**Hand-over after the depot visit**

The customer hires out welding gear to tank and hull builders. It wants a self-propelled welding carriage that climbs a track set beside the seam, carries the hirer's MIG torch and swings it like a pendulum across the joint. Units come back dropped, spattered and over-tightened. We expect 200 sets a year, carriage plus track.

- **Work:** upright walls, with seams running either way, and tank floors. Steel, stainless and aluminium; flat, or shells from 5 m diameter, inside and out. No welding or drilling on the work.
- **Handling:** 1.1 m of seam per setting, nothing longer than 1.7 m, no single lift above 10 kg. The carrying handle takes 150 N sideways.
- **Travel:** up to 860 mm/min, 230 N of pull. It stays put on a wall when stopped or without power.
- **Weave:** up to 50 mm wide, 50 mm/s at the wire, 2 N m at the swing axis, under 1 mm of play at the wire.
- **Torch:** 3 kg with hose, 5 kg when the hose snags. Necks are 16 mm, some 19 mm, and reach 110 °C. The torch must be electrically isolated from the carriage.
- **Reach:** seam 130 to 280 mm from the track's centre line. Fine adjustment of 50 mm sideways and in height while welding. Torch lean of 10° either way.
- **Headroom:** 300 mm above the plate, torch aside.
- **Site services:** 24 V, of which we may draw 30 W; compressed air; a vacuum pump (0.8 bar below atmosphere, 6 mm hose).
- **Surroundings:** grinding dust, drizzle, a track 30 K warmer than the store.
- **Controls:** speeds, weave width and dwell set and read on the machine, in gloves.

Works cost should stay under €4,000 a set. We have CNC machining, sheet metal, gear cutting, welding, 3D printing and electronics assembly in house, and regular suppliers for castings, mouldings, extrusions, springs, heat treatment and coatings.

**Design reasoning**

## What the wall asks of the carriage

I budget 7.5 kg for the carriage and 8.5 kg for the track. With a snagged 5 kg torch, the drive lifts 12.5 kg × 9.81 = 123 N; the rest of the 230 N is for friction and hose drag. At rest the track must hold 21 kg, or 206 N; with the drive at its limit, 275 N plus its own 83 N, or 358 N. The torch, far out to one side, also twists the carriage on its track.

| Choice | Taken | Rejected, and why |
|---|---|---|
| Hold on the work | suction cups | magnets: no grip on stainless or aluminium; straps: no way round a floor |
| Traction | rack and pinion | friction wheel: 230 N / 0.3 = 770 N of pressing force, more on oily plate |
| Standing still | worm stage | planetary gears with a power-off brake: it draws current all the time the carriage moves |
| Sideways reach | 150 mm quick shift plus 60 mm screw slide | one 210 mm slide: 168 turns of an M8 screw and a 247 mm base on a 167 mm body |
| Weave motor | lying along the track | standing on the gear head: about 31 mm taller, which lifts the handle's top to about 292 of 300 mm |

## A track that bends without binding

Five cups seal on a 152 mm circle. At 0.8 bar each pulls 80 kPa × 0.0181 m² = 1,450 N. With one cup lost and a friction of only 0.2, four hold 1,160 N against sliding. Each cup has its own check valve, so a holed hose does not empty the cups at once; how long they hold on rough plate with the pump stopped is to be tested. Eye nuts at both ends take a safety line.

The backbone is a 54 × 4 mm strip of hard stainless. On a 2.5 m radius it sees 193,000 × 2 / 2,500 = 154 MPa. The running edges are 20 mm high, so their skin stretches by 10 / 2,500 = 0.4%. Aluminium would reach 280 MPa there, about its yield; nylon takes it.

Strip, rack and edges are clamped together only at the middle pair of screws. Elsewhere they slip under shoulder screws, in slots that lengthen toward the ends. The slots allow for bending, warming and the nylon's swelling in damp air.

## Four rollers against the twist

Grooved rollers, 130 mm apart along the track, run on the edges' 45° flanks. One pair is fixed. A knob presses the other pair inward with 640 N through disc springs stacked in pairs, so the grip follows the track's width.

Twist at full reach is 50 N × 320 mm = 16 N m, plus about 6 N m for head and slides. The rollers stay seated up to 640 N × 130 mm = 83 N m.

## Pulling 230 N and staying put

A 10 W motor at 4,500 rpm gives 21 mN m. A 27:1 worm and a bought 10.89:1 planetary gearbox make 294:1. The 12-tooth pinion of module 1.5 has a pitch radius of 9 mm:

- Speed: 4,500 / 294 × π × 18 = 865 mm/min.
- Force: 0.021 × 294 × 0.34 / 0.009 = 233 N, taking 34% efficiency.
- The current limit allows 275 N. That is 2.48 N m on a gearbox rated for 2.5, and 275 / cos 20° = 293 N across a shaft rated for 300.

The worm's lead angle is 2.9°, so it locks from a friction of 0.047. The driver also shorts a stopped motor.

For quick repositioning, a toggle clamp draws the drive back 5 mm. The teeth overlap by 3 mm, so they part by 2 mm. Closed, the toggle pushes through a spring with 47 N/mm × 3.5 mm = 165 N, against the 100 N that part the teeth at 275 N. A set screw against a pin in the deck fixes the backlash.

The pinion runs 1.7 mm above the strip. A 5 m shell bulges up to 0.6 mm toward it and the shoulder screws allow another 0.5 mm, which leaves 0.6 mm.

## Swinging the torch

The weave drive uses the same motor, motor housing, worm shaft and first wheel. A second worm stage of 32:1 makes 864:1, or 5.2 rpm. With the wire 124 mm from the swing shaft:

- ±16° gives 68 mm of weave, at about 68 mm/s.
- The current limit gives 0.021 × 864 × 0.16 = 2.9 N m; the bronze wheel is rated for 2 N m.
- 0.03 mm of backlash at the second wheel's 11.2 mm radius becomes 0.3 mm at the wire.

The hub grips the shaft through a laminate bush and slips at about 4 N m, which spares the teeth when a torch is knocked. A second bush insulates the whole head from the height slide.

## Pieces and processes at 200 a year

| Pieces | Material | Process | What it asks of the shape |
|---|---|---|---|
| Strip | stainless 301 | laser, countersink | flat |
| Running edges | PA6 | extruded, sawn, tapped | one profile for both sides |
| Rack | 42CrMo4 | laser, toothed, zinc plated | slots cut with the outline |
| Cups on discs | silicone on S235 | moulded round the disc | two-part mould |
| Body, gear housings, slide bases, arm, head | 6061-T6 | milled, anodised | inside corners rounded for the cutter |
| Roller bars; rollers | C45; stainless 303 | milled; turned | bearing seats bored from both ends |
| Worms, shafts, pinion | 42CrMo4 | turned; pinion hobbed; worms and pinion hardened | shoulders for bearings |
| Worm wheels; sliders | phosphor bronze | turned and hobbed; milled | throated teeth |
| Clamp jaw | 7075-T6 | milled | open forks |
| Bushes, torch sleeve | phenolic laminate | turned | plain bores |
| Control box; panel | DC01; 5052 | laser and folded, corners welded; laser | 1.5 mm bend radius |

The cost aim decides the box. A moulding tool at some €20,000 would add €100 to each set in the first year, so the box is folded sheet. The same aim makes the two gear heads share motor, worm shaft and first wheel.

Motors, gearbox, bearings, toggle clamp, knobs, switches, displays and sensors are bought.

## Leads and controls

A lead from each motor plugs into the control box. The swing lead runs over the arm with slack for all slides fully out. The supply's plug fits no motor socket. Inductive switches in the body's ends see the end stops 2 mm before contact. Five dials set speeds, width and dwell, each with its display; a sixth selects the pattern.

## Assembly and turn-round

Build the track, run the chassis on from one end, then fit the end stops. Lower the drive with its toggle open, fit the guide blocks, close the toggle and set the mesh. Slides, head and torch clamp follow, then box, boards, panel and handle. Gibs and mesh are reset with a hex key; the torch sleeve lifts out when the jaw is open.

## Check against the brief

- **Materials, no drilling:** met by suction. Cup sealing on a 5 m shell: to be tested.
- **Seam length:** met, 1,256 mm between switch points. **Longest piece:** met, 1,500 mm.
- **Lifts:** met on the mass budget, 7.5 and 8.5 kg.
- **Handle:** met. 150 N × 168 mm on about 160 mm³ at the upper screw gives 155 MPa; 6061 yields at 275.
- **Speed:** 865 mm/min at the motor's rated speed. **Pull:** 233 N calculated. Both leave almost no margin; to be tested.
- **Staying put:** with the toggle shut, to be tested with power cut and vibration; missed with the toggle open. The carriage then rolls freely, so on a wall it must be held by its handle. That is the price of quick repositioning. A hand can slip, so a sprung pawl must drop into the rack before the pinion leaves it, and lift only when the pinion is back in mesh or while a lever at the grip is squeezed. The pawl's place over the rack, its link to the drive's release and the lever's pull have still to be worked out. Whether it catches a carriage already rolling is to be tested.
- **Weave width and speed:** met, 68 mm and 68 mm/s. **Weave torque:** 2.9 N m calculated, but the second wheel is rated for just the 2 N m asked; how long its few working teeth last, also at 2.9 N m when the torch is held fast, is to be tested. At 2 N m, a 3 kg torch and hose may pull at most 68 mm off the swing axis. A hose leaves the torch's handle about 130 mm off it, so the 3 kg is missed on a level seam across a wall, unless the hose hangs from a separate support. At 15° of lean the handle's end rises to about 180 mm off the axis, and swings 180 mm × sin 16° = 50 mm either way. A hook that moves with the arm must therefore carry the hose in a loose bow behind the handle, and leave less than 2 N m / 0.18 m = 11 N of weight there; how much torque the hose's stiffness takes from the weave is to be tested. The hook's stay, which has to reach round the swinging handle, and the twist that the hose's weight then puts on the rollers have still to be worked out.
- **Play at the wire:** 0.3 mm from the second wheel; slides and bearings add to it. To be tested.
- **Torch load:** met at the rollers for an upright seam on a wall, 22 of 83 N m. Over a floor the same load tips the carriage across its 74 mm track: 22 N m / 0.074 m + 123 N / 2 = 360 N on one side, more than the 320 N of single disc springs, with which a roller could leave one flank. The springs are therefore stacked in pairs, which press with 2 × 320 N = 640 N. That covers the 360 N and the 50 N × 240 mm / 130 mm = 92 N added by a hose that pulls at the torch's far end, 240 mm from the rollers' middle; what it costs in rolling friction is to be measured, and whether a parked carriage dents the nylon edges. The grip over a floor, a level seam on a wall, where the weight pulls across the track, and the head's clamp when a hose pulls at the torch's far end are to be tested. **Necks:** met for 16 mm, and for 19 mm without the sleeve. **Heat and isolation:** to be tested, also with spatter on the bushes.
- **Reach:** met, 110 to 320 mm. On a level seam across a wall, only the thumb screw keeps the PTFE-coated shift bar and the head from sliding down. Its grip has still to be worked out, and the bar needs a catch for when the screw is slackened. **Fine adjustment:** met, 60 mm each. **Lean:** met, ±15°.
- **Headroom:** met, 261 mm.
- **Supply:** 24 V met; vacuum met, the first cup's fitting takes the 6 mm hose. Power is 2 × 0.56 A × 24 V + 2.5 W = 29 W at rated load, before the 5 V converter's losses, the relay and the end switches, so the 30 W is to be tested. With both drives at their own current limits it would be 32 W, so the controller keeps the two together below (30 − 2.5) / 24 = 1.14 A, less what converter, relay and switches take; the pull that this leaves is to be tested.
- **Dust and drizzle:** to be tested; the slots allow the nylon edges 0.8% of swelling, and long soaking may exceed it. **Warm track:** met, slots sized for 40 K.
- **Rough use:** shields cover both slide screws against spatter. Drops are to be tested, and what the nylon edges suffer when the clamp knob is turned until its springs lie flat.
- **Controls in gloves:** to be tested; the dials are only 15 mm across and 10 mm apart, and must be spread out if a glove turns two at once. A glove can miss a plain push button while the arc burns, so the stop is a latching mushroom button with a 30 mm head. The start button stands 29 mm from it; at the switches' pitch of 19.4 mm it would lie 4 mm under the head.
- **Works cost:** not costed; parts and shop hours must be added up against the €4,000 before release. The shared gear-head parts, bought gearbox, folded box and single edge profile serve it.

The model below has neither the pawl, the hose hook nor the shift bar's catch. I hold back its release until all three are made.

design.py (build123d, millimetres) builds the pieces and their assembly, and ends with product, the parts list, where each made piece names the folder of its shop programs. Its other words: bodies: what moves as one, the first standing still; joins: how the copies of a body hold; joints: a tree, each at 0 in the pose drawn; stops: copies that meet at the end of a range; loops: pins that close a linkage; couples: gears, screws, belts and cables; followers: pushed along until they touch; springs: their two ends; cables: drawn only; order: each copy with the way it comes from, and how far; show: about six seconds of the product at work; stands: false if it is held, hung or bolted down; mounted: what a wall, door or bench holds; carries: the load of its use; yearly: how many are made in a year; spec: the ratings, loads, sizes and flows of such a product; drives: what moves each axis; tools: tool points with their payload; unit: two parts of one bought reducer or screw. Part 1 of 4:

FILE: design.py
"""STN-01K welding carriage with pendulum oscillator, climbing its flexible vacuum rail.

On the carriage x runs across the rail, y along it, and z (the height) away from the work.
"""
from functools import cache
from math import acos, asin, atan, cos, degrees, hypot, pi, radians, sin, sqrt, tan

from build123d import *


# ---------------------------------------------------------------- standards
UP, DOWN, LEFT, RIGHT, AHEAD, BEHIND = (0, 0, 1), (0, 0, -1), (-1, 0, 0), (1, 0, 0), (0, 1, 0), (0, -1, 0)
PITCH = {3: 0.5, 4: 0.7, 5: 0.8, 6: 1, 8: 1.25, 10: 1.5}  # ISO 261, coarse
FINE_PITCH = 1  # ISO 261, on M8, M12, M14, M16 and M18
TAP_DRILL = {3: 2.5, 4: 3.3, 5: 4.2, 6: 5, 8: 6.8}
CLEARANCE = {3: 3.4, 4: 4.5, 5: 5.5, 6: 6.6, 8: 9, 10: 10.5}  # ISO 273
COUNTERBORE = {3: 6, 4: 7.5, 5: 9, 8: 14}
COUNTERSINK = {4: 8.96}  # ISO 10642
CAP_HEAD = {3: (5.5, 2.5), 4: (7, 3), 5: (8.5, 4), 6: (10, 5), 8: (13, 6)}  # ISO 4762: head, key
BUTTON_HEAD = {3: (5.7, 1.65, 2), 4: (7.6, 2.2, 2.5), 5: (9.5, 2.75, 3)}  # ISO 7380: head, height, key
PAN_HEAD = {4: (8, 3.1), 5: (9.5, 3.7)}  # ISO 7045
SMALL_KEY = {3: 2, 4: 2.5, 5: 3}
LOCK_NUT = {4: (7, 3.2, 5), 6: (10, 5.2, 7)}  # ISO 10511: flats, height of the hexagon, height
BEARING = {625: (5, 8.5, 16), 685: (5, 6.9, 11), 688: (8, 10.6, 16), 6800: (10, 12.9, 19)}  # bore, inner ring, outside
BEARING_W = 5
LEAD_IN = 0.3
RUN = 0.04  # play of a running fit, off the shaft
TIGHT = 0.03  # interference of a press fit, on the shaft
SNUG, EASY, FLOAT = 0.008, 0.01, 0.1  # a bearing has one tight ring (m5 or N7) and one that slides (g6 or H7); a shaft's end float
TIGHT_SEAT = {number: round(sizes[2] - SNUG, 3) for number, sizes in BEARING.items()}
SEAT = {number: round(sizes[2] + EASY, 3) for number, sizes in BEARING.items()}
PRESSURE_ANGLE = 20

# ---------------------------------------------------------------- rail
RAIL_L = 1500
RAIL_W = 74
STATION = 600  # where the carriage stands on the rail
STRIP_W, STRIP_T = 54, 4
STRIP_TOP = 52  # height above the work
RACK_W, RACK_T, RACK_MODULE = 14, 5, 1.5
RACK_LINE = -STRIP_W / 2 + RACK_W - RACK_MODULE
RACK_TEETH = 318
RACK_GAPS = [RAIL_L / 2 + (k - (RACK_TEETH - 1) / 2) * pi * RACK_MODULE for k in range(RACK_TEETH)]
KEEPER_W = 10
EDGE_H, EDGE_BEVEL, LEDGE_X, LEDGE_T = 16, 5, 17, 11
EDGE_MID = STRIP_TOP + RACK_T - EDGE_H / 2
RAIL_SCREW_X = 21.5
RAIL_SCREWS = [22 + 100 * k for k in range(15)]
ANCHOR = RAIL_SCREWS[7]  # only here are the layers clamped together; elsewhere they slip under shoulder screws
SLIPPING = [y for y in RAIL_SCREWS if y != ANCHOR]
SHOULDER_D, SHOULDER_L, SLOT_W = 5.5, STRIP_T + RACK_T + 0.5, 5.8  # the layers still slip when both are at their thickest
RAIL_SCREW_L = SHOULDER_L + 10
RACK_SLIP, STRIP_SLIP = 0.007, 0.005  # against the edges, either way, for each mm from the anchor: bent to R 2000 and 40 K warmer
EDGE_SWELL = 0.008  # the nylon edges also grow in room air, and carry their screws away from the anchor
CUP_D, CUP_PITCH, CUP_BEAD_D, CUP_EYE_D = 158, 300, 117, 100
CUPS = [CUP_PITCH / 2 + CUP_PITCH * k for k in range(5)]
DISC_D, DISC_T, DISC_TOP = 110, 6, 15
DISC_MID, CUP_UNDER_D = DISC_TOP - DISC_T / 2, 90  # the silicone leaves the disc bare within its eye above, and within that diameter below
CUP_PADS, CUP_PAD_D, CUP_PAD_R, CUP_SINK = 12, 11, 51.5, 2
CUP_HUB_W, CUP_HUB_H = 32, STRIP_TOP - STRIP_T - DISC_TOP
CUP_SCREW_Y, DISC_SCREW_Y = 6, 7.5
PORT_Z, PORT_D, AIR_D = 18.5, 4, 2.5  # vacuum passage
VALVE_D, VALVE_L, VALVE_Z, VENT_Z = 5, 6.5, 8.5, 7  # each cup has its own check valve, and its vent on the cup's side of it
O_RING, O_GROOVE = (24, 2), (2.6, 1.5)  # bore and cord; groove's width and depth
FITTING_L, HOSE_D, HOSE_IN = 18, 6, 13
STOP_D, STOP_H, STOP_SEAT = 22, 15, 6.5
STOPS = (STOP_D / 2, RAIL_L - STOP_D / 2)

# ---------------------------------------------------------------- body and rollers
DECK = 86  # height of the body's top
BODY_X, BODY_Y = (-77, 90), (-88, 108)
BODY_H, DECK_T, RIB_H = 46, 8, 23  # the end ribs clear the rail's screws on a hollow of R 2000
ROOM_X, ROOM_Y, ROOM_R = (-67, 76), (-82, 94), 5.5
BUFFER_W, BUFFER_H = 20, 31  # the middle of each end rib reaches down, and meets 12 of the end stop's height
SENSOR_D, SENSOR_L, SENSOR_Z, SENSOR_SUNK = 8, 30, 60.5, 1  # one in each buffer; it sees the end stop 2 before they meet
ROLLER_D, ROLLER_ROOT_D, ROLLER_L, ROLLER_Y = 30, 22, 16, 65
ROLLER_X = RAIL_W / 2 + ROLLER_ROOT_D / 2 + 0.5
BAR_H, BAR_BOSS_D, BAR_INSIDE = 17.5, 10.5, 41
BAR_Z = 69  # height of the bolts, guide pins and spindle
BAR_FOOT = EDGE_MID + ROLLER_L / 2 + 0.1 - BAR_Z
FIXED_BAR_L, BAR_BOLT_Y = 156, 72
SLIDING_BAR_L, SLIDING_BAR_OUT, CLAMP_STROKE = 150, 61, 8
CLAMP_Y, GUIDE_PIN_PITCH = -5, 98
GUIDE_PINS = [CLAMP_Y + s * GUIDE_PIN_PITCH / 2 for s in (-1, 1)]
GUIDE_PIN_D, GUIDE_PIN_L, PILOT_L, TAIL_L = 10, 45.5, 4, 10
KNOB_D, KNOB_H, KNOB_HUB_D, KNOB_HUB_H, KNOB_SEAT, KNOB_PIN_Z = 43, 22.5, 21, 8, 12, 4.5
SLEEVE_D, SLEEVE_L = 14, 34
SPINDLE_D, COLLAR_D, COLLAR_T = 8, 11, 3
CLAMP_THREAD_L = 23
CLAMP_SPRING = (8.2, 16, 7)  # five pairs of disc springs in series keep 640 N on the rollers where the rail's width varies
POST_X, POST_Y, POST_W, POST_T, POST_FOOT = -70, 20.5, 22, 8, 28
POST_SCREWS = (-DECK_T / 2, BAR_Z - DECK)  # one into the deck, one into the fixed bar
GRIP_Z = 250  # the oscillator passes under the dome nut, however the slides stand
GRIP_D, GRIP_L = 22, 102

# ---------------------------------------------------------------- gear head, the same on both drives
CUBE = 42
HALF, CUBE_EDGE = CUBE / 2, 0.8
MOTOR_L, MOTOR_FLANGE, MOTOR_SCREW, SCALLOP_R, MOTOR_CHAMFER = 31, 4.5, 16.5, 5.5, 2.5
STATOR_D, STATOR_BORE, STATOR_L, STATOR_X = 32, 18, 14, 24.5
ROTOR_D, ROTOR_L, SHANK_D = 17, 12, 8.5
LEAD_D, LEAD_Y, GROMMET_D, GROMMET_SQUEEZE = 7, 11.5, 9, 0.25
WORM_MODULE, WORM_D, WORM_L, WORM_BACKLASH = 0.5, 10, 12, 0.03  # a lead angle of 2.9 degrees locks from a friction of 0.047
NECK_D, SHOULDER_EDGE, WORM_ROOM_D, RELIEF_D = 7, 0.2, 12, 8
JOURNAL_D, EASY_JOURNAL_D = BEARING[685][0] + SNUG, BEARING[685][0] - EASY
SWING_JOURNAL_D, EASY_SWING_JOURNAL_D = BEARING[6800][0] + SNUG, BEARING[6800][0] - EASY
WORM_BEARINGS = (-17, 43)  # where each begins, along the worm
WHEEL_TEETH, WHEEL_W, WHEEL_BORE, WHEEL_HUB_D, WHEEL_HUB_L, WHEEL_SEAT_D = 27, 4, 8, 12, 6, 10
WHEEL_Y = -(WORM_D + WHEEL_TEETH * WORM_MODULE) / 2
WHEEL_PIN_Z = -(WHEEL_W + WHEEL_HUB_L) / 2
TOP_BEARING, SPIGOT_H, SPIGOT_D = 7, 2, BEARING[625][2] - RUN
SLED_SCREWS = [(-12, -12), (12, -12), (0, 16)]
PLUG_D, PLUG_T = 11, 3
LID_SIZE, LID_SCREW, LID_BOSS_D = (40, 30, 2), (16, 10), 19

# ---------------------------------------------------------------- travel drive
PINION_TEETH, PINION_SHIFT, PINION_W, PINION_HUB_D, PINION_L, PINION_BORE = 12, 0.4, 4.3, 15, 8.8, 8
PINION_R = PINION_TEETH * RACK_MODULE / 2
PINION_Z, PINION_PIN_Z = STRIP_TOP + 1.7, 6.3  # it clears the strip on R 2000, also where the edges hang on their shoulder screws
DRIVE_X, DRIVE_Y = RACK_LINE + PINION_R + PINION_SHIFT * RACK_MODULE, 59
SLED_H, SLED_NOSE, TONGUE_W, TONGUE_T, TONGUE_PLAY, RELEASE = 17, 24.5, 4, 3.5, 0.1, 5
MESH_PIN, MESH_PIN_D, MESH_PIN_L, MESH_PIN_H = (14, 10.5), 5, 14, 6.5  # in the deck; the sled's set screw stops on it, and sets the backlash
MESH_SCREW_L, MESH_SCREW_Z = 8, 4
DRIVE_Z = DECK + SLED_H + HALF
GEARBOX_D, GEARBOX_L, GEARBOX_PCD, GEARBOX_PILOT, GEARBOX_RATIO = 28, 21.5, 22, 16, 10.89
GEARBOX_NOSE = (15.5, 1.7)  # holds the front bearing close to the pinion
GEARBOX_HOLES = [(GEARBOX_PCD / 2 * cos(radians(a)), GEARBOX_PCD / 2 * sin(radians(a))) for a in range(90, 360, 120)]
INPUT_L, INPUT_FLAT = 7, 2
GUIDE_X, GUIDE_L, GUIDE_W, GUIDE_H, GUIDE_SCREW = -9.3, 22, 13, 6.5, (6.3, 30)  # low enough for the cross slide's knob to pass over
GUIDE_RELIEF = 0.5  # over and beside the gearbox's rim, which reaches under the block's foot
TOGGLE_X, TOGGLE_BASE, TOGGLE_SCREW, PLUNGER_Z = 74, 31, (8, 11), 10
TOGGLE_ARM, TOGGLE_PAST = 11, 8  # length of both links; degrees past centre
TOGGLE_KNEE = (TOGGLE_ARM * (1 - cos(radians(TOGGLE_PAST))), -TOGGLE_ARM * sin(radians(TOGGLE_PAST)))
TOGGLE_NOSE = TOGGLE_ARM * (1 - 2 * cos(radians(TOGGLE_PAST)))
# The plunger pushes the sled onto its stop through a spring, which gives way when the toggle is shut with tooth on tooth, until the pinion drops in.
SPRING_WIRE, SPRING_D, SPRING_COILS, SPRING_L, SPRING_FREE = 2.2, 13, 4, 18.5, 22  # ends closed and ground
LOST_MOTION = SPRING_FREE - SPRING_L  # then the shoulder screw's head draws the sled back
PULL_D, PULL_L, PULL_HEAD, PULL_THREAD_L = 6, 25, (10, 4.5), 9.5  # shoulder screw ISO 7379
PLUNGER_FACE = DRIVE_X + SLED_NOSE + SPRING_L - TOGGLE_X
PULL_WALL = SLED_NOSE + SPRING_FREE - PULL_L  # in the sled, where the head pulls
PULL_POCKET = (13.5, 13)  # open below, so that the drive is lowered onto the screw
TOGGLE_STROKE = RELEASE + LOST_MOTION
TOGGLE_SWING = TOGGLE_PAST + degrees(acos(cos(radians(TOGGLE_PAST)) - TOGGLE_STROKE / (2 * TOGGLE_ARM)))

# ---------------------------------------------------------------- quick shift and slides
SHIFT = (-115, 35)  # 210 with the cross slide
T_Z, T_NECK, T_HEAD, T_LIP, T_ROOM, T_PLAY = 74, 8.2, 14.2, 3.5, 6.5, 0.04
SHIFT_BAR_X, THUMB_X, WEDGE = (-122, 90), -72, 2.5  # the thumb screw's cone bears on a bevel, and wedges the bar up and against the lips
THUMB_Y = BODY_Y[1] - T_LIP - T_ROOM - 0.5
THUMB_D, THUMB_T, THUMB_L, THUMB_TIP_D = 26, 5, 33, 1.5
THUMB_Z = T_Z - T_HEAD / 2 + 2 * T_PLAY + WEDGE + 0.5 - THUMB_TIP_D / 2  # of its tip
DOG_X, DOG_Y, DOG_D, DOG_L = -45, BODY_Y[1] - T_LIP - T_ROOM / 2, 4, 3  # a fixed screw in the deck ends the stroke
SADDLE_X, SADDLE_L, SADDLE_T, SADDLE_GAP, SADDLE_SCREWS = -5, 50, 6, 0.3, (-17, 17)
SLIDE_L, STROKE, SLIDE_BACK, SLIDE_FACE = 97, 60, -15, 1.5  # back and face: from the screw's axis
CROSS_W, HEIGHT_W = 31, 43
DOVE_FLOOR, DOVE_NECK, DOVE_ANGLE, GIB_T = -6, 11, 60, 1.5
GIB_SCREWS, GIB_SCREW_Y, GIB_PLAY = (-24, 0, 24), -3, 0.1
DOVE_PLAY = 0.015  # on each flank, as the gib is set
SLIDER_L, SLIDER_W, SLIDER_FACE, SLIDER_SCREW = SLIDE_L - STROKE - COLLAR_T, 30, 8.5, (10, 11.5)
END_T, END_FACE, END_SCREW_Y, END_SCREW_Z = 7.5, 6, -10.5, 9
HEIGHT_END_SCREW_Z = 16.5
SHIELD_W, SHIELD_T, SHIELD_R, SHIELD_HEAD = 12, 1.5, 1.5, 26
CROSS_X, CROSS_Y, CROSS_Z, CROSS_SET = 14.5, 112, 108, -3.5  # set: the slider from the base's middle
HEIGHT_X, HEIGHT_Y, HEIGHT_Z, HEIGHT_SET = -108.5, 107.3, 139, -4.5
ARM_W, ARM_T, ARM_END_T, ARM_SLOT = 29, 5, 8, (-83, -15, 109.5, 10)  # slot: from, to, middle, width
ARM_FOOT = SLIDER_SCREW[1] + 6  # below the cross screw: 1.5 d of metal beside the lower countersunk screws
ARM_SCREWS = [(HEIGHT_Y + dy, z) for dy in (-7, 7) for z in (107, 117)]

# ---------------------------------------------------------------- oscillator
PIVOT_T, PIVOT_D, PIVOT_GAP = 5, 9, 2
BUSH_D, BUSH_L, BUSH_FLANGE_D, BUSH_FLANGE_T, SLIT = 16, 16, 19.5, 4.5, 1.5
BUSH_SEAT, BUSH_RECESS_D = 12.5, 12.5  # the end screw and its washer lie sunk in the flange
HEAD_X, HEAD_Z = HEIGHT_X - SLIDER_FACE - PIVOT_T - PIVOT_GAP, HEIGHT_Z + HEIGHT_SET
HEAD_T, HEAD_R, CLAMP_SCREW = 11, 16, 15
HEAD_EAR, HEAD_STEP_Y, HEAD_TOP = 22, 85, 168
KEY_Y, KEY_T = (71, 80), 3.5
BRACKET_Y, BRACKET_T, BRACKET_SCREW_Y, BRACKET_SCREWS_Z = 52, 7, 64.5, (128, 154)
OSC_X, OSC_Y, OSC_Z = -176.8, 22, 185
SWING_MODULE, SWING_WORM_D, SWING_NECK_D = 0.7, 9, 7.2
SWING_TEETH, SWING_WHEEL_W, SWING_WHEEL_HUB_D, SWING_ROOM_D, SWING_SEAT_D = 32, 6, 18, 26.5, 12
SWING_PIN_Z = -(SWING_WHEEL_W + WHEEL_HUB_L) / 2
SWING_X, SWING_Z = -WHEEL_Y - (SWING_WORM_D + SWING_TEETH * SWING_MODULE) / 2, -51  # from the cube's middle
CASE_X, CASE_Y, CASE_Z, BRACKET_FOOT = (-24, 25), (-HALF, 24), (-78, -HALF), -69
CASE_COVER_T, CASE_SPIGOT, CASE_BOSS_D, CASE_BOSS_L = 6, 4, 22, 6
CASE_SCREWS = [(x, z) for x in (-19, 20) for z in (-64, -27)]
TIE_SCREWS, SWING_ROOM_Y = [(12, -14.5), (12, 14.5), (-17.5, -16)], -10  # round the wheel's room, and its floor
TIE_SUNK = 13
SWING_BEARINGS, FOOT_BEARING, SEAL = (-20, 20), -69, (10, 16, 4)
FOOT_PLUG_D, FOOT_PLUG_L, FOOT_PLUG_NOSE, FOOT_PLUG_HOLES = 18, 8.5, 3.2, 5  # M18 x 1; it takes up the second worm's end float
MAGNET_D, MAGNET_L, MAGNET_SUNK = 6, 5, 4  # in the swing shaft's rear end
ANGLE_SENSOR_D, ANGLE_SENSOR_T, ANGLE_LEAD_HOLE = 14, 3, 5  # in the cover, 1 from the magnet
SWING, SWING_POSE = 16, 8
HUB_Y, HUB_T, HUB_R, HUB_H, HUB_EAR, HUB_ARM, HUB_SCREW_Z = -11.2, 11, 11.5, 20, 21.5, 30.5, 5
HUB_CLAMP_X, HUB_SPRING = -14.5, (6.2, 12.5, 2.55)  # three disc springs in series, squeezed to 450 N

# ---------------------------------------------------------------- torch holder
LINK_T, LINK_END = 3, 18
HOLDER_X, HOLDER_Y, HOLDER_Z, TILT_POSE, TILT = 3.5, -47, -6, 5, 15
HOLDER_T, HOLDER_BORE, NECK, PIN_HOLE = 20, 19, 16, 5.2
HOLDER_W, HOLDER_BACK, HOLDER_NOTCH, HOLDER_FOOT = 20.5, 12.5, (4.5, 10), (-13.5, 14.5)
LOCK_R, LOCK_ANGLE = 11, 15
HINGE, LUG_R, LUG_T, BOLT_PIVOT, BOLT_ANGLE = (-8.5, 15), 5.5, 6, (8, -16.5), 7
BOLT_D, BOLT_EYE_D, BOLT_L, BOLT_SEAT, FORK_Y = 8, 9.8, 44.5, 18.5, -10.8
WHEEL_D, WHEEL_T, WHEEL_BOSS_D, WHEEL_BOSS_L = 43, 6.5, 20, 12
TORCH_RISE, TORCH_BEND_R, TORCH_BEND, TORCH_RUN = 12, 30, 60, 28
TORCH_TIP = 103  # the contact tip stands 26 over the work, the wire 15 out of it

# ---------------------------------------------------------------- control box; sizes from its middle
BOX_X, BOX_Y, BOX_L, BOX_W = 5, -41.5, 145, 106
BOX_H = 75
SHEET, BEND_R, CORNER_GAP, CORNER_RELIEF = 1.5, 1.5, 0.25, 1
PANEL_T, PANEL_TOP, FOIL_T, FOIL_GAP = 2, 73.5, 0.3, 0.4
PANEL_GAP, GASKET_W = 1.4, 2  # the foam lies round the panel under the foil's rim, and the walls squeeze it by 30%
PILLARS = [(x, y) for x in (-66, 66) for y in (-47, 47)]
BOX_SCREWS = [(x, y) for x in (-52, 46) for y in (-28, 36)]
BOX_WASHER = (4.4, 7.6, 1.8)  # a wedge-locking pair under each, as the floor is too thin to keep a screw stretched
BOX_GROMMET = (20, 28)  # the end sensors' leads come up through deck and floor
DIAL_X, DIAL_Y, DIAL_PITCH, SPEED_DIAL_Y = -1.6, 13.5, 24.6, -35
DIALS = [(DIAL_X + k * DIAL_PITCH, DIAL_Y) for k in (-2, -1, 1, 2)] + [(DIAL_X - 2 * DIAL_PITCH, SPEED_DIAL_Y)]
POINTERS = (-5, 80, -30, -60, 75, 180)
DIGIT_W, DIGIT_H, DISPLAY_T = 7.5, 14, 8
DISPLAYS = {2: [(x, 33.8) for x, _ in DIALS[:4]], 1: [(DIAL_X, -5)], 3: [(DIALS[4][0], -15.7)]}
SWITCH_Y, SWITCH_X, SWITCH_PITCH = -26.5, -13, 19.4
MUSHROOM_X, MUSHROOM_D = 54.7, 30  # the stop's wide head stands clear of the start button
SWITCHES = [(SWITCH_X + k * SWITCH_PITCH, SWITCH_Y) for k in range(3)] + [(MUSHROOM_X, SWITCH_Y)]  # arc, direction, start, stop
LEVER_PIVOT, LEVER_LEAN, BUTTON_TRAVEL = 4, 14, 2
DIAL_HOLE, TOGGLE_HOLE, BUTTON_HOLE, MUSHROOM_HOLE, SOCKET_HOLE = 7, 12.2, 14.2, 16.2, 12.2
SOCKET_Z, SIDE_SOCKETS, TOP_SOCKET, FUSE_X, EARTH = 39, (34.2, -33.5), -53.3, -13.5, (-38, 62)
BOARD_T, MAIN_Z, SPACER_L = 1.6, 12, 50
FACE_Z = MAIN_Z + BOARD_T + SPACER_L
BOARD_X, BOARD_Y, BOARD_NOTCH = (-67, 61), (-42, 42), (-27, -14.5)
BOARD_HOLES = [(-1.6, 35.5), (-62.5, -1), (55, -4.5), (-33, -36.5)]
HEADER_SERIES = {"XH": (2.5, 5.8, 7, 9.8), "PH": (2, 4.5, 6, 8)}  # JST: pitch, width, height, height with the plug
# Leads that carry 24 V take XH and those with only 5 V take PH, so that neither fits the other's header
HEADERS = {"supply": (40, -36, 4, "XH"), "travel": (36, 30, 8, "XH"), "swing": (-42, 30, 8, "XH"), "switches": (8, -36, 8, "PH"),
           "angle": (-22, 30, 3, "PH"), "lower end": (-10, 28, 3, "XH"), "upper end": (9, 28, 3, "XH")}  # x, y, pins, series
RIBBON, RIBBON_PINS, RIBBON_SIZES = (27, -5), 8, (2.5, 9, 7, 9.8)


# ================================================================ features
def at(point, way=UP, across=None):
    """The place at point whose z looks along way."""
    return Plane(point, x_dir=across, z_dir=way).location


def grid(xs, ys, zs):
    return [(x, y, z) for x in xs for y in ys for z in zs]


def both(size):
    return -size, size


def block(xs, ys, zs, mode=Mode.ADD):
    with Locations((sum(xs) / 2, sum(ys) / 2, sum(zs) / 2)):
        Box(abs(xs[1] - xs[0]), abs(ys[1] - ys[0]), abs(zs[1] - zs[0]), mode=mode)


def outline(points, plane=Plane.XY, radius=0):
    with BuildSketch(plane) as sketch:
        with BuildLine():
            Polyline(*points, close=True)
        make_face()
        if radius:
            fillet(sketch.vertices(), radius)
    return sketch.sketch


def turned(profile):
    """A solid of revolution about z, from (radius, z)."""
    with BuildPart() as part:
        revolve(outline(profile, Plane.XZ), Axis.Z)
    return part.part


def feature(profile, way, points, mode=Mode.SUBTRACT):
    shape = turned(profile)
    with Locations(*[at(point, way) for point in points]):
        add(shape, mode=mode)


def point_of(d):
    """Length of a carbide drill's point."""
    return d / 2 * tan(radians(20))


def boss(way, points, d, length, edge=0):
    top = [(d / 2, length - edge), (d / 2 - edge, length)] if edge else [(d / 2, length)]
    feature([(0, 0), (d / 2, 0), *top, (0, length)], way, points, Mode.ADD)


def hole(way, points, d, depth, pointed=False):
    feature([(0, 0), (d / 2, 0), (d / 2, -depth), (0, -depth - pointed * point_of(d))], way, points)


def seat(way, points, d, depth):
    """A bore that fits, with its lead-in."""
    feature([(0, 0), (d / 2 + LEAD_IN, 0), (d / 2, -LEAD_IN), (d / 2, -depth), (0, -depth)], way, points)


def thread_depths(size, reach):
    """Depth of tap and drill for a screw that goes in by reach."""
    run_out = round(1.6 * PITCH[size] + 0.04, 1)
    return reach + run_out, reach + 2 * run_out


def tapped(way, points, size, reach):
    thread, drilled = thread_depths(size, reach)
    hole(way, points, size, thread)
    hole(way, points, TAP_DRILL[size], drilled, pointed=True)


def counterbored(way, points, size, depth, sunk):
    hole(way, points, CLEARANCE[size], depth)
    hole(way, points, COUNTERBORE[size], sunk)


def countersunk(way, points, size, depth):
    head, r = COUNTERSINK[size] / 2, CLEARANCE[size] / 2
    feature([(0, 0), (head, 0), (r, r - head), (r, -depth), (0, -depth)], way, points)


def stepped(start, *steps, edge=LEAD_IN):
    """The outside of a shaft, from (diameter, end) of each step; each outer corner has its chamfer."""
    points, before = [], 0
    for (d, end), after in zip(steps, [s[0] for s in steps[1:]] + [0]):
        points += [(d / 2 - edge, start), (d / 2, start + edge)] if d > before + 2 * edge + 0.3 else [(d / 2, start)]
        points += [(d / 2, end - edge), (d / 2 - edge, end)] if d > after + 2 * edge + 0.3 else [(d / 2, end)]
        start, before = end, d
    return points


def shaft(profile):
    add(turned([(0, profile[0][1]), *profile, (0, profile[-1][1])]))


def threaded_tail(size, length):
    """The outside of a threaded end below z = 0, with its relief at the shoulder."""
    core = size / 2 - 0.7 * PITCH[size]
    ramp, relief = size / 2 - core, 2 * PITCH[size]
    return [(core, -length), (size / 2, ramp - length), (size / 2, -relief - ramp), (core, -relief), (core, 0)]


def bored(d, start, end):
    """A bore along z with a lead-in at each end."""
    seat(UP, [(0, 0, end)], d, end - start)
    seat(DOWN, [(0, 0, start)], d, end - start)


def hexagon(flats, z, height, mode=Mode.ADD):
    with BuildSketch(Plane.XY.offset(z)) as sketch:
        RegularPolygon(flats / 2, 6, major_radius=False)
    extrude(sketch.sketch, height, mode=mode)


def gear_outline(module, teeth, shift=0, backlash=0):
    """Involute teeth, the first on +x."""
    r, alpha = module * teeth / 2, radians(PRESSURE_ANGLE)
    base, tip, root = r * cos(alpha), r + module * (1 + shift), r - module * (1.25 - shift)
    thick = module * (pi / 2 + 2 * shift * tan(alpha)) - backlash
    involute = lambda a: tan(a) - a
    half = lambda rho: thick / (2 * r) + involute(alpha) - involute(acos(min(base / rho, 1)))
    foot = max(base, root + 0.3 * module)
    waist = (foot + tip) / 2
    toe = min(half(foot) + 0.2 * module / root, 0.9 * pi / teeth)
    with BuildSketch() as sketch:
        with BuildLine():
            for k in range(teeth):
                spot = lambda rho, a: (rho * cos(2 * pi * k / teeth + a), rho * sin(2 * pi * k / teeth + a))
                for s in (-1, 1):
                    Line(spot(root, s * toe), spot(foot, s * half(foot)))
                    ThreePointArc(*[spot(rho, s * half(rho)) for rho in (foot, waist, tip)])
                ThreePointArc(spot(tip, -half(tip)), spot(tip, 0), spot(tip, half(tip)))
                Line(spot(root, toe), spot(root, 2 * pi / teeth - toe))
        make_face()
    return sketch.sketch


def worm_sizes(module, d):
    """Diameters at tip and root, the gap at the root, and the lead."""
    lead = pi * module
    return d + 2 * module, d - 2.5 * module, lead / 2 + WORM_BACKLASH - 2.5 * module * tan(radians(PRESSURE_ANGLE)), lead


def worm_blank(module, d, neck):
    tip = d / 2 + module
    ramp = tip - neck / 2
    with BuildPart() as part:
        shaft([(neck / 2, -WORM_L / 2), (tip, ramp - WORM_L / 2), (tip, WORM_L / 2 - ramp), (neck / 2, WORM_L / 2)])
    return part.part


def worm_thread(module, d, neck):
    """A right-hand worm about z, with a groove's middle on +x."""
    tip_d, root_d, gap, lead = worm_sizes(module, d)
    root, top, turns = root_d / 2, tip_d / 2 + 0.1, int(WORM_L / 2 / lead) + 2
    flank = gap / 2 + (top - root) * tan(radians(PRESSURE_ANGLE))
    section = outline([(root, -gap / 2), (top, -flank), (top, flank), (root, gap / 2)], Plane.XZ)
    with BuildPart() as groove:
        sweep(section, Edge.make_helix(lead, lead, root), is_frenet=True)
    with BuildPart() as worm:
        add(worm_blank(module, d, neck))
        for k in range(-turns, turns):
            with Locations((0, 0, k * lead)):
                add(groove.part, mode=Mode.SUBTRACT)
    return worm.part


def throat(module, worm_d, z):
    """How much further out a worm wheel's teeth stand at z from their middle: they wrap round the worm."""
    hob = worm_d / 2 + 1.25 * module
    return hob - sqrt(hob ** 2 - z ** 2)


def rim_of(module, teeth, worm_d, width):
    """A worm wheel's outside diameter; the throat's sharp edges are turned off."""
    return round((teeth + 2) * module + 1.5 * throat(module, worm_d, width / 2), 1)


# ================================================================ rail; z = 0 on the strip's top
def slot_ends(y, slip):
    """How far the screw at y can go toward the anchor, and away from it."""
    return y - slip * (y - ANCHOR), y + (slip + EDGE_SWELL) * (y - ANCHOR)


def slip_holes(xs, slip, z):
    """Round at the anchor; the slots grow with their distance from it."""
    with BuildSketch(Plane.XY.offset(z)) as sketch:
        with Locations(*[(x, ANCHOR) for x in xs]):
            Circle(CLEARANCE[4] / 2)
        for y in SLIPPING:
            inner, outer = slot_ends(y, slip)
            with Locations(*[(x, (inner + outer) / 2) for x in xs]):
                SlotCenterToCenter(abs(outer - inner), SLOT_W, rotation=90)
    return sketch.sketch


def make_rail_strip():
    with BuildPart() as part:
        block(both(STRIP_W / 2), (0, RAIL_L), (-STRIP_T, 0))
        extrude(slip_holes(both(RAIL_SCREW_X), STRIP_SLIP, 0), -STRIP_T, mode=Mode.SUBTRACT)
        countersunk(UP, [(0, y + dy, 0) for y in CUPS for dy in both(CUP_SCREW_Y)], 4, STRIP_T)
        hole(UP, grid([0], STOPS, [0]), CLEARANCE[8], STRIP_T)
    return part.part


def edge_section(side):
    """(x, z) of a running edge, with the ledge that the strip lies on; strip and rack both seat against its inner face."""
    inner, outer, low = STRIP_W / 2, RAIL_W / 2, RACK_T - EDGE_H
    foot = -STRIP_T - LEDGE_T
    points = [(LEDGE_X, foot), (outer - EDGE_BEVEL + foot - low, foot), (outer, low + EDGE_BEVEL), (outer, RACK_T - EDGE_BEVEL),
              (outer - EDGE_BEVEL, RACK_T), (inner, RACK_T), (inner, -STRIP_T), (LEDGE_X, -STRIP_T)]
    return [(side * x, z) for x, z in points]


def make_right_edge():
    with BuildPart() as part:
        extrude(outline(edge_section(1), Plane.XZ), RAIL_L, dir=AHEAD)
        hole(UP, grid([RAIL_SCREW_X], RAIL_SCREWS, [-STRIP_T]), 4, EDGE_H)
    return part.part


def make_left_edge():
    with BuildPart() as part:
        add(make_right_edge())
        mirror(about=Plane.YZ, mode=Mode.REPLACE)
    return part.part


def make_keeper_strip():
    with BuildPart() as part:
        block((STRIP_W / 2 - KEEPER_W, STRIP_W / 2), (0, RAIL_L), (0, RACK_T))
        extrude(slip_holes([RAIL_SCREW_X], STRIP_SLIP, 0), RACK_T, mode=Mode.SUBTRACT)
    return part.part


def make_rack():
    tip, root, slope = RACK_LINE + RACK_MODULE, RACK_LINE - 1.25 * RACK_MODULE, tan(radians(PRESSURE_ANGLE))
    half = lambda x: pi * RACK_MODULE / 4 + 0.05 + (x - RACK_LINE) * slope
    teeth = [(x, y + s * half(x)) for y in RACK_GAPS for x, s in ((tip, -1), (root, -1), (root, 1), (tip, 1))]
    with BuildPart() as part:
        extrude(outline([(-STRIP_W / 2, 0), (tip, 0), *teeth, (tip, RAIL_L), (-STRIP_W / 2, RAIL_L)]), RACK_T, dir=UP)
        extrude(slip_holes([-RAIL_SCREW_X], RACK_SLIP, 0), RACK_T, mode=Mode.SUBTRACT)
    return part.part


def make_cup():
    """Moulded round the rim of its disc; z = 0 in the disc's middle. The lip seals first; the vacuum then draws the pads down onto the work."""
    lip, bead, eye, low = CUP_D / 2, CUP_BEAD_D / 2, CUP_EYE_D / 2, DISC_TOP - DISC_T
    with BuildPart() as part:
        with BuildSketch(Plane.XZ.shift_origin((0, 0, -DISC_MID))):  # heights are from the work
            with BuildLine():
                Polyline((bead, low - 3), (CUP_UNDER_D / 2, low - 3), (CUP_UNDER_D / 2, low), (DISC_D / 2, low), (DISC_D / 2, DISC_TOP),
                         (eye, DISC_TOP), (eye + 0.5, DISC_TOP + 2.5), (bead - 2, DISC_TOP + 2.5), (bead, DISC_TOP), (bead + 0.5, low + 2))
                RadiusArc((bead + 0.5, low + 2), (lip, 1), 45)
                Polyline((lip, 1), (lip, 0), (lip - 3, 0))
                RadiusArc((lip - 3, 0), (bead, low - 3), -45)
            make_face()
        revolve(axis=Axis.Z)
        with Locations((0, 0, CUP_SINK - DISC_MID)), PolarLocations(CUP_PAD_R, CUP_PADS):
            Cone(CUP_PAD_D / 2, CUP_PAD_D / 2 + 0.3, low - 3 - CUP_SINK, align=(Align.CENTER, Align.CENTER, Align.MIN))
    return part.part


def make_cup_disc():
    with BuildPart() as part:
        boss(DOWN, [(0, 0, 0)], DISC_D, DISC_T)
        hole(UP, [(0, 0, 0)], PORT_D, DISC_T)
        countersunk(DOWN, grid([0], both(DISC_SCREW_Y), [-DISC_T]), 4, DISC_T)
    return part.part


def make_cup_hub():
    half, r = CUP_HUB_W / 2, O_RING[0] / 2
    with BuildPart() as part:
        block(both(half), both(half), (0, CUP_HUB_H))
        feature([(r, 0), (r + O_GROOVE[0], 0), (r + O_GROOVE[0], O_GROOVE[1]), (r, O_GROOVE[1])], UP, [(0, 0, 0)])
        tapped(UP, grid([0], both(CUP_SCREW_Y), [CUP_HUB_H]), 4, 8)
        tapped(DOWN, grid([0], both(DISC_SCREW_Y), [0]), 4, 8)
        seat(DOWN, [(0, 0, 0)], VALVE_D, VALVE_Z + VALVE_L)
        hole(DOWN, [(0, 0, 0)], 3, PORT_Z, pointed=True)
        tapped(RIGHT, [(half, 0, VENT_Z)], 5, 4)
        hole(RIGHT, [(half, 0, VENT_Z)], AIR_D, half)
        hole(AHEAD, [(0, half, PORT_Z)], TAP_DRILL[5], CUP_HUB_W)
        for way in (AHEAD, BEHIND):
            hole(way, [(0, way[1] * half, PORT_Z)], 5, 8)
    return part.part


def make_end_stop():
    with BuildPart() as part:
        shaft(stepped(0, (STOP_D, STOP_H), edge=0.5))
        counterbored(UP, [(0, 0, STOP_H)], 8, STOP_H, STOP_H - STOP_SEAT)
    return part.part


# ================================================================ body; z = 0 on its top
def make_body():
    left, right, end = *BODY_X, BODY_Y[1]
    bar, slot = BAR_Z - DECK, T_Z - DECK
    with BuildPart() as part:
        block(BODY_X, BODY_Y, (-BODY_H, 0))
        block(ROOM_X, BODY_Y, (-BODY_H, -RIB_H), Mode.SUBTRACT)
        with BuildSketch(Plane.XY.offset(-DECK_T)):
            with Locations((sum(ROOM_X) / 2, sum(ROOM_Y) / 2)):
                RectangleRounded(ROOM_X[1] - ROOM_X[0], ROOM_Y[1] - ROOM_Y[0], ROOM_R)
        extrude(amount=-RIB_H, mode=Mode.SUBTRACT)
        for rib in zip(BODY_Y, ROOM_Y):
            block(both(BUFFER_W / 2), rib, (-BUFFER_H, -RIB_H))
        hole(AHEAD, [(0, end, SENSOR_Z - DECK)], SENSOR_D, end - BODY_Y[0])
        with BuildSketch():  # window for the gearbox
            with Locations((DRIVE_X + RELEASE / 2, DRIVE_Y + WHEEL_Y)):
                SlotCenterToCenter(RELEASE + 0.6, GEARBOX_D + 0.6)
        extrude(amount=-DECK_T, mode=Mode.SUBTRACT)
        block(BODY_X, (end - T_LIP, end), (slot - T_NECK / 2, slot + T_NECK / 2), Mode.SUBTRACT)
        block(BODY_X, (end - T_LIP - T_ROOM, end - T_LIP), (slot - T_HEAD / 2, slot + T_HEAD / 2), Mode.SUBTRACT)
        with BuildSketch(Plane.YZ.offset(left)):  # seat of the handle post
            with Locations((POST_Y, 0)):
                RectangleRounded(POST_W + 0.1, 2 * POST_FOOT, 4.5)
        extrude(amount=POST_X - left, mode=Mode.SUBTRACT)
        tapped(LEFT, [(POST_X, POST_Y, POST_SCREWS[0])], 4, 12)
        hole(LEFT, [(POST_X, POST_Y, POST_SCREWS[1])], CLEARANCE[4], ROOM_X[0] - POST_X)
        hole(LEFT, grid([left], both(BAR_BOLT_Y), [bar]), CLEARANCE[6], ROOM_X[0] - left)
        seat(RIGHT, grid([right], GUIDE_PINS, [bar]), GUIDE_PIN_D, right - ROOM_X[1])
        seat(RIGHT, [(right, CLAMP_Y, bar)], SPINDLE_D, right - ROOM_X[1])
        hole(UP, guide_screws(0), 5, DECK_T)
        hole(UP, toggle_screws(0)[:2] + [(BOX_X + x, BOX_Y + y, 0) for x, y in BOX_SCREWS], 4, DECK_T)
        tapped(UP, toggle_screws(0)[2:], 4, 7)
        seat(UP, [(DRIVE_X + MESH_PIN[0], DRIVE_Y + MESH_PIN[1], 0)], MESH_PIN_D, DECK_T)
        hole(UP, [(BOX_X + BOX_GROMMET[0], BOX_Y + BOX_GROMMET[1], 0)], GROMMET_D, DECK_T)
        hole(UP, [(DOG_X, DOG_Y, 0)], 6, -slot)
        tapped(DOWN, [(THUMB_X, THUMB_Y, -BODY_H)], 5, THUMB_Z - DECK + BODY_H)
        hole(DOWN, [(THUMB_X, THUMB_Y, -BODY_H)], CLEARANCE[6], 14, pointed=True)
    return part.part


def guide_screws(z):
    return [(GUIDE_X + dx, DRIVE_Y + dy, z) for dy in both(GUIDE_SCREW[1]) for dx in both(GUIDE_SCREW[0])]


def toggle_screws(z):
    return [(TOGGLE_X + dx, DRIVE_Y + dy, z) for dx in both(TOGGLE_SCREW[0]) for dy in both(TOGGLE_SCREW[1])]


def roller_bar(xs, length):
    """Origin midway between the rollers, at the height of the bolts and pins."""
    with BuildPart() as part:
        block(xs, both(length / 2), both(BAR_H / 2))
        fillet(part.edges().filter_by(Axis.Z), 2.5)
        boss(DOWN, grid([0], both(ROLLER_Y), [0]), BAR_BOSS_D, -BAR_FOOT)
        tapped(DOWN, grid([0], both(ROLLER_Y), [BAR_FOOT]), 6, TAIL_L)
    return part.part


def make_fixed_bar():
    back = ROOM_X[0] + ROLLER_X
    with BuildPart() as part:
        add(roller_bar((back, ROLLER_X - BAR_INSIDE), FIXED_BAR_L))
        tapped(LEFT, grid([back], both(BAR_BOLT_Y), [0]), 6, 10)
        tapped(LEFT, [(back, POST_Y, 0)], 4, 9)
    return part.part


def make_sliding_bar():
    back = SLIDING_BAR_OUT - ROLLER_X
    with BuildPart() as part:
        add(roller_bar((BAR_INSIDE - ROLLER_X, back), SLIDING_BAR_L))
        seat(RIGHT, grid([back], GUIDE_PINS, [0]), GUIDE_PIN_D, PILOT_L)
        tapped(RIGHT, grid([back - PILOT_L], GUIDE_PINS, [0]), 6, TAIL_L)
        hole(RIGHT, [(back, CLAMP_Y, 0)], SPINDLE_D, SLIDING_BAR_OUT - BAR_INSIDE)
        hole(RIGHT, [(back, CLAMP_Y, 0)], COLLAR_D + 1, COLLAR_T)  # takes the spindle's collar when the clamp is open
    return part.part


def roller_profile():
    half, rim, root = ROLLER_L / 2, ROLLER_D / 2, ROLLER_ROOT_D / 2
    floor = EDGE_H / 2 - EDGE_BEVEL - 0.53
    low = [(rim - LEAD_IN, -half), (rim, LEAD_IN - half), (rim, root - rim - floor), (root, -floor)]
    return low + [(r, -z) for r, z in reversed(low)]


def make_roller():
    with BuildPart() as part:
        shaft(roller_profile())
        hole(UP, [(0, 0, ROLLER_L / 2)], 14, ROLLER_L)
        for way in (UP, DOWN):
            seat(way, [(0, 0, way[2] * ROLLER_L / 2)], TIGHT_SEAT[688], BEARING_W)
    return part.part


def make_roller_axle():
    top = ROLLER_L + 0.1
    with BuildPart() as part:
        shaft(threaded_tail(6, TAIL_L) + stepped(0, (BEARING[688][0], top), (BAR_BOSS_D, top + 4)))
        block(both(BAR_BOSS_D), both(0.75), (top + 2, top + 4), Mode.SUBTRACT)
    return part.part


def make_guide_pin():
    with BuildPart() as part:
        shaft(threaded_tail(6, TAIL_L) + stepped(0, (GUIDE_PIN_D - RUN, GUIDE_PIN_L)))
        tapped(UP, [(0, 0, GUIDE_PIN_L)], 5, 7)
        block(both(GUIDE_PIN_D), both(0.75), (GUIDE_PIN_L - 1.2, GUIDE_PIN_L), Mode.SUBTRACT)  # for the screwdriver
    return part.part


def spindle(thread, reach):
    """M8 screw below z = 0, then the collar, and the journal out to its knob."""
    knob = COLLAR_T + reach
    with BuildPart() as part:
        shaft(threaded_tail(SPINDLE_D, thread) + stepped(0, (COLLAR_D, COLLAR_T), (SPINDLE_D - RUN, knob + KNOB_SEAT - 1)))
        hole(RIGHT, [(SPINDLE_D / 2, 0, knob + KNOB_PIN_Z)], 3, SPINDLE_D)
    return part.part


END_PLAY, THRUST_WASHER = 0.25, (8.4, 16, 0.5)
CLAMP_REACH = CLAMP_SPRING[2] + BODY_X[1] - ROOM_X[1] + SLEEVE_L + 2 * END_PLAY
CROSS_REACH = END_T + THRUST_WASHER[2] + SLEEVE_L + END_PLAY
HEIGHT_REACH = END_T + 1.6 + END_PLAY
LEAD_THREAD_L = STROKE + 20


def make_clamp_spindle():
    return spindle(CLAMP_THREAD_L, CLAMP_REACH)


def make_knob_sleeve():
    with BuildPart() as part:
        shaft(stepped(0, (SLEEVE_D, SLEEVE_L)))
        bored(SPINDLE_D + 0.2, 0, SLEEVE_L)
    return part.part


def make_handle_post():
    """Origin on its inner face, level with the body's top."""
    half, top = POST_W / 2, GRIP_Z - DECK + POST_W / 2
    with BuildPart() as part:
        block((-POST_T, 0), both(half), (-POST_FOOT, top))
        chamfer(part.edges().filter_by(Axis.X).group_by(Axis.Z)[-1], 4)
        fillet(part.edges().filter_by(Axis.X).group_by(Axis.Z)[0], 5)
        counterbored(LEFT, grid([-POST_T], [0], POST_SCREWS), 4, POST_T, 4)
        hole(LEFT, [(-POST_T, 0, GRIP_Z - DECK)], CLEARANCE[10], POST_T)
    return part.part


# ================================================================ gear head; origin in the cube's middle, the worm along x
def gear_housing(screws):
    """The worm's bearing is pressed in here; the wheel slides in from below, with its upper bearing on its shaft."""
    with BuildPart() as part:
        Box(CUBE, CUBE, CUBE)
        chamfer(part.edges().filter_by(Axis.X), CUBE_EDGE)
        boss(RIGHT, [(HALF, 0, 0)], STATOR_D - RUN, SPIGOT_H, LEAD_IN)
        mouth = WORM_BEARINGS[0] + BEARING_W
        hole(RIGHT, [(HALF + SPIGOT_H, 0, 0)], WORM_ROOM_D, HALF + SPIGOT_H - mouth, pointed=True)
        hole(RIGHT, [(mouth, 0, 0)], TIGHT_SEAT[685], BEARING_W)
        hole(RIGHT, [(WORM_BEARINGS[0], 0, 0)], RELIEF_D, 1)
        seat(DOWN, [(0, WHEEL_Y, -HALF)], SEAT[625], HALF + TOP_BEARING + BEARING_W)
        hole(DOWN, [(0, WHEEL_Y, TOP_BEARING + BEARING_W)], WORM_ROOM_D, 1)
        tapped(RIGHT, grid([HALF], both(MOTOR_SCREW), both(MOTOR_SCREW)), 4, 7.5)
        tapped(DOWN, screws, 3, 6)
    return part.part


def make_travel_housing():
    with BuildPart() as part:
        add(gear_housing([(*p, -HALF) for p in SLED_SCREWS]))
        seat(UP, [(0, 0, HALF)], PLUG_D, PLUG_T)
        hole(UP, [(0, 0, HALF)], 5, HALF)  # grease hole
    return part.part


def make_swing_housing():
    with BuildPart() as part:
        add(gear_housing([(y, -x, -HALF) for x, y in TIE_SCREWS]))
        hole(BEHIND, [(0, -HALF, 0)], 10, 5)  # grease hole
        tapped(BEHIND, grid(both(LID_SCREW[0]), [-HALF], both(LID_SCREW[1])), 3, 4)
    return part.part


def make_grease_plug():
    with BuildPart() as part:
        shaft(stepped(-PLUG_T, (PLUG_D - 2 * RUN, 0), edge=0.2))
    return part.part


def make_grease_lid():
    length, width, thick = LID_SIZE
    with BuildPart() as part:
        with BuildSketch():
            RectangleRounded(length, width, 3)
        extrude(amount=thick)
        boss(UP, [(0, 0, thick)], LID_BOSS_D, 1)
        hole(UP, grid(both(LID_SCREW[0]), both(LID_SCREW[1]), [thick]), CLEARANCE[3], thick)
    return part.part


def make_motor_housing():
    """z = 0 on its flange, along the worm."""
    stator_end, bearing = STATOR_X + STATOR_L - HALF, WORM_BEARINGS[1] - HALF
    floor = bearing + BEARING_W + FLOAT
    with BuildPart() as part:
        block(both(HALF), both(HALF), (0, MOTOR_L))
        chamfer(part.edges().group_by(Axis.Z)[-1], MOTOR_CHAMFER)
        with BuildSketch(Plane.XY.offset(MOTOR_FLANGE)):
            with GridLocations(2 * (MOTOR_SCREW + SCALLOP_R), 2 * (MOTOR_SCREW + SCALLOP_R), 2, 2):
                RectangleRounded(4 * SCALLOP_R, 4 * SCALLOP_R, SCALLOP_R)
        extrude(amount=MOTOR_L, mode=Mode.SUBTRACT)
        chamfer(part.edges().filter_by(Axis.Z).group_by(Axis.Z)[0], CUBE_EDGE)
        hole(UP, grid(both(MOTOR_SCREW), both(MOTOR_SCREW), [MOTOR_FLANGE]), CLEARANCE[4], MOTOR_FLANGE)
        seat(DOWN, [(0, 0, 0)], STATOR_D, stator_end)
        hole(DOWN, [(0, 0, 0)], STATOR_D - 2, bearing)
        seat(DOWN, [(0, 0, bearing)], SEAT[685], floor - bearing)
        hole(DOWN, [(0, 0, floor)], RELIEF_D, 1)
        seat(UP, [(0, LEAD_Y, MOTOR_L)], GROMMET_D, MOTOR_L - bearing + 2)
    return part.part


def make_worm_shaft():
    """Carries the motor's rotor; z = 0 in the worm's middle. The worm is screwed in past its wheel, so the leading journal slides into its ring."""
    near, far = WORM_BEARINGS
    with BuildPart() as part:
        shaft(stepped(near, (EASY_JOURNAL_D, near + BEARING_W), (NECK_D, 11), (SHANK_D, STATOR_X + 1),
                      (NECK_D, far), (JOURNAL_D, far + BEARING_W), edge=SHOULDER_EDGE))
        add(worm_thread(WORM_MODULE, WORM_D, NECK_D))
    return part.part

def worm_wheel(module, teeth, worm_d, width, hub, bore, pin):
    """Throated; z = 0 in the middle of the teeth, and the hub is below."""
    twist = degrees(asin(width / (worm_d + 2 * module))) / teeth
    with BuildPart() as part:
        for k in (-1, 0, 1):
            with BuildSketch(Plane.XY.offset(k * width / 2)):
                add(gear_outline(module, teeth, throat(module, worm_d, k * width / 2) / module), rotation=k * twist)
        loft()
        Cylinder(rim_of(module, teeth, worm_d, width) / 2, width, mode=Mode.INTERSECT)
        boss(DOWN, [(0, 0, -width / 2)], hub, WHEEL_HUB_L, LEAD_IN)
        bored(bore, -width / 2 - WHEEL_HUB_L, width / 2)
        hole(RIGHT, [(hub / 2, 0, -(width + WHEEL_HUB_L) / 2)], pin, hub)
    return part.part


def make_worm_wheel():
    return worm_wheel(WORM_MODULE, WHEEL_TEETH, WORM_D, WHEEL_W, WHEEL_HUB_D, WHEEL_BORE, 2)


def wheel_shaft(start, *steps):
    """The part in the cube is the same on both drives; z = 0 in the wheel's middle."""
    with BuildPart() as part:
        shaft(stepped(start, *steps, (WHEEL_SEAT_D, -WHEEL_W / 2 - WHEEL_HUB_L), (WHEEL_BORE - EASY, TOP_BEARING), (JOURNAL_D, TOP_BEARING + BEARING_W), edge=SHOULDER_EDGE))
        hole(RIGHT, [(WHEEL_BORE / 2, 0, WHEEL_PIN_Z)], 2, WHEEL_BORE)
    return part.part


# ================================================================ travel drive
INPUT_END, SLED_BEARING = -HALF - SLED_H - INPUT_L, SPIGOT_H - HALF - BEARING_W


def make_wheel_shaft():
    with BuildPart() as part:
        add(wheel_shaft(INPUT_END, (EASY_JOURNAL_D, SLED_BEARING), (JOURNAL_D, SLED_BEARING + BEARING_W), (NECK_D, SLED_BEARING + BEARING_W + 2)))
        block((INPUT_FLAT, JOURNAL_D), both(JOURNAL_D), (INPUT_END, INPUT_END + INPUT_L + 2), Mode.SUBTRACT)
    return part.part


def make_drive_sled():
    """z = 0 on the face that slides on the body."""
    top, (length, width) = SLED_H + SPIGOT_H, PULL_POCKET
    with BuildPart() as part:
        block(both(HALF), both(HALF), (0, SLED_H))
        block((HALF, SLED_NOSE), both(HALF), (0, SLED_H - 0.5))
        block((-HALF, SLED_NOSE), both(HALF + TONGUE_W - RUN), (0, TONGUE_T - TONGUE_PLAY))
        boss(UP, [(0, WHEEL_Y, SLED_H)], SPIGOT_D, SPIGOT_H, LEAD_IN)
        seat(UP, [(0, WHEEL_Y, top)], SEAT[685], BEARING_W + FLOAT)
        hole(UP, [(0, WHEEL_Y, top)], RELIEF_D, top)
        seat(DOWN, [(0, WHEEL_Y, 0)], GEARBOX_PILOT, 2.5)
        counterbored(DOWN, [(*p, 0) for p in SLED_SCREWS], 3, SLED_H, SLED_H - 10)
        tapped(DOWN, [(x, WHEEL_Y + y, 0) for x, y in GEARBOX_HOLES], 3, 6)
        with BuildSketch():  # for the shoulder screw
            with Locations((PULL_WALL - length / 2, 0)):
                RectangleRounded(length, width, 1.55)
        extrude(amount=PLUNGER_Z + PULL_HEAD[0] / 2 + 0.4, mode=Mode.SUBTRACT)
        block((PULL_WALL - 1, SLED_NOSE), both(PULL_D / 2 + 0.3), (0, PLUNGER_Z + PULL_D / 2 + 0.4), Mode.SUBTRACT)
        with BuildSketch():  # for the pin in the deck
            with Locations((MESH_PIN[0] - RELEASE / 2, MESH_PIN[1])):
                SlotCenterToCenter(RELEASE + 1.5, MESH_PIN_D + 0.6)
        extrude(amount=MESH_PIN_H + 0.8, mode=Mode.SUBTRACT)
        hole(RIGHT, [(SLED_NOSE, MESH_PIN[1], MESH_SCREW_Z)], 5, SLED_NOSE - MESH_PIN[0])
    return part.part


def make_plunger_spring():
    return ring(SPRING_D - 2 * SPRING_WIRE, SPRING_D, SPRING_L)


def make_guide_block():
    """Origin between its screws, on the body; the lip looks along -y."""
    lip, foot = HALF + 0.5 - GUIDE_SCREW[1], HALF + TONGUE_W - GUIDE_SCREW[1]
    rim = GEARBOX_D / 2 - WHEEL_Y - GUIDE_SCREW[1]
    with BuildPart() as part:
        block(both(GUIDE_L / 2), (lip, lip + GUIDE_W), (0, GUIDE_H))
        block(both(GUIDE_L / 2), (lip, foot), (0, TONGUE_T), Mode.SUBTRACT)
        block(both(GUIDE_L / 2), (foot, rim + GUIDE_RELIEF), (0, GUIDE_RELIEF), Mode.SUBTRACT)
        hole(UP, grid(both(GUIDE_SCREW[0]), [0], [GUIDE_H]), CLEARANCE[5], GUIDE_H)
    return part.part


def make_pinion():
    with BuildPart() as part:
        extrude(gear_outline(RACK_MODULE, PINION_TEETH, PINION_SHIFT, 0.05), PINION_W, dir=UP)
        boss(UP, [(0, 0, PINION_W)], PINION_HUB_D, PINION_L - PINION_W, LEAD_IN)
        bored(PINION_BORE, 0, PINION_L)
        hole(RIGHT, [(PINION_HUB_D / 2, 0, PINION_PIN_Z)], 2, PINION_HUB_D)
    return part.part


# ================================================================ quick shift
def make_shift_bar():
    """Origin on the body's end face, in the middle of the T-slot. It slides on a coat of PTFE."""
    back, top = T_PLAY - T_LIP - T_ROOM, T_HEAD / 2 - T_PLAY
    with BuildPart() as part:
        block(SHIFT_BAR_X, (back, -T_LIP - T_PLAY), both(top))
        chamfer(part.edges().filter_by(Axis.X).group_by(Axis.Z)[0].sort_by(Axis.Y)[0], WEDGE)
        block(SHIFT_BAR_X, (back, SADDLE_GAP), both(T_NECK / 2 - 0.1))
        with BuildSketch(Plane.XY.offset(top)):  # the stop screw's dog runs here
            with Locations((DOG_X - sum(SHIFT) / 2, DOG_Y - BODY_Y[1])):
                SlotCenterToCenter(SHIFT[1] - SHIFT[0], DOG_D + 0.1)
        extrude(amount=-DOG_L - 0.3, mode=Mode.SUBTRACT)
        hole(AHEAD, [(SADDLE_X + x, SADDLE_GAP, 0) for x in SADDLE_SCREWS], 4, SADDLE_GAP - back)
    return part.part


def make_thumb_screw():
    """z = 0 on its tip."""
    with BuildPart() as part:
        cone = [(THUMB_TIP_D / 2, 0), (2.5, 2.5 - THUMB_TIP_D / 2), (2.5, THUMB_L)]
        shaft(cone + stepped(THUMB_L, (THUMB_D, THUMB_L + THUMB_T), edge=0.5))
    return part.part


def make_saddle():
    """Origin as the shift bar's, in its own middle along x."""
    top, back = CROSS_Z - CROSS_W / 2 - T_Z, CROSS_Y + SLIDE_BACK - BODY_Y[1]
    front = SADDLE_GAP + SADDLE_T
    with BuildPart() as part:
        block(both(SADDLE_L / 2), (SADDLE_GAP, front), (-6, top))
        block(both(SADDLE_L / 2), (back, front), (top - SADDLE_T, top))
        hole(AHEAD, grid(SADDLE_SCREWS, [front], [0]), CLEARANCE[4], SADDLE_T)
        countersunk(DOWN, grid(SADDLE_SCREWS, [CROSS_Y + END_SCREW_Y - BODY_Y[1] + 0.5], [top - SADDLE_T]), 4, SADDLE_T)
    return part.part


# ================================================================ slides; the screw lies on x, the slider looks along +y
def dove_half(y):
    """Half the dovetail's width at y."""
    return DOVE_NECK / 2 + (SLIDE_FACE - y) / tan(radians(DOVE_ANGLE))
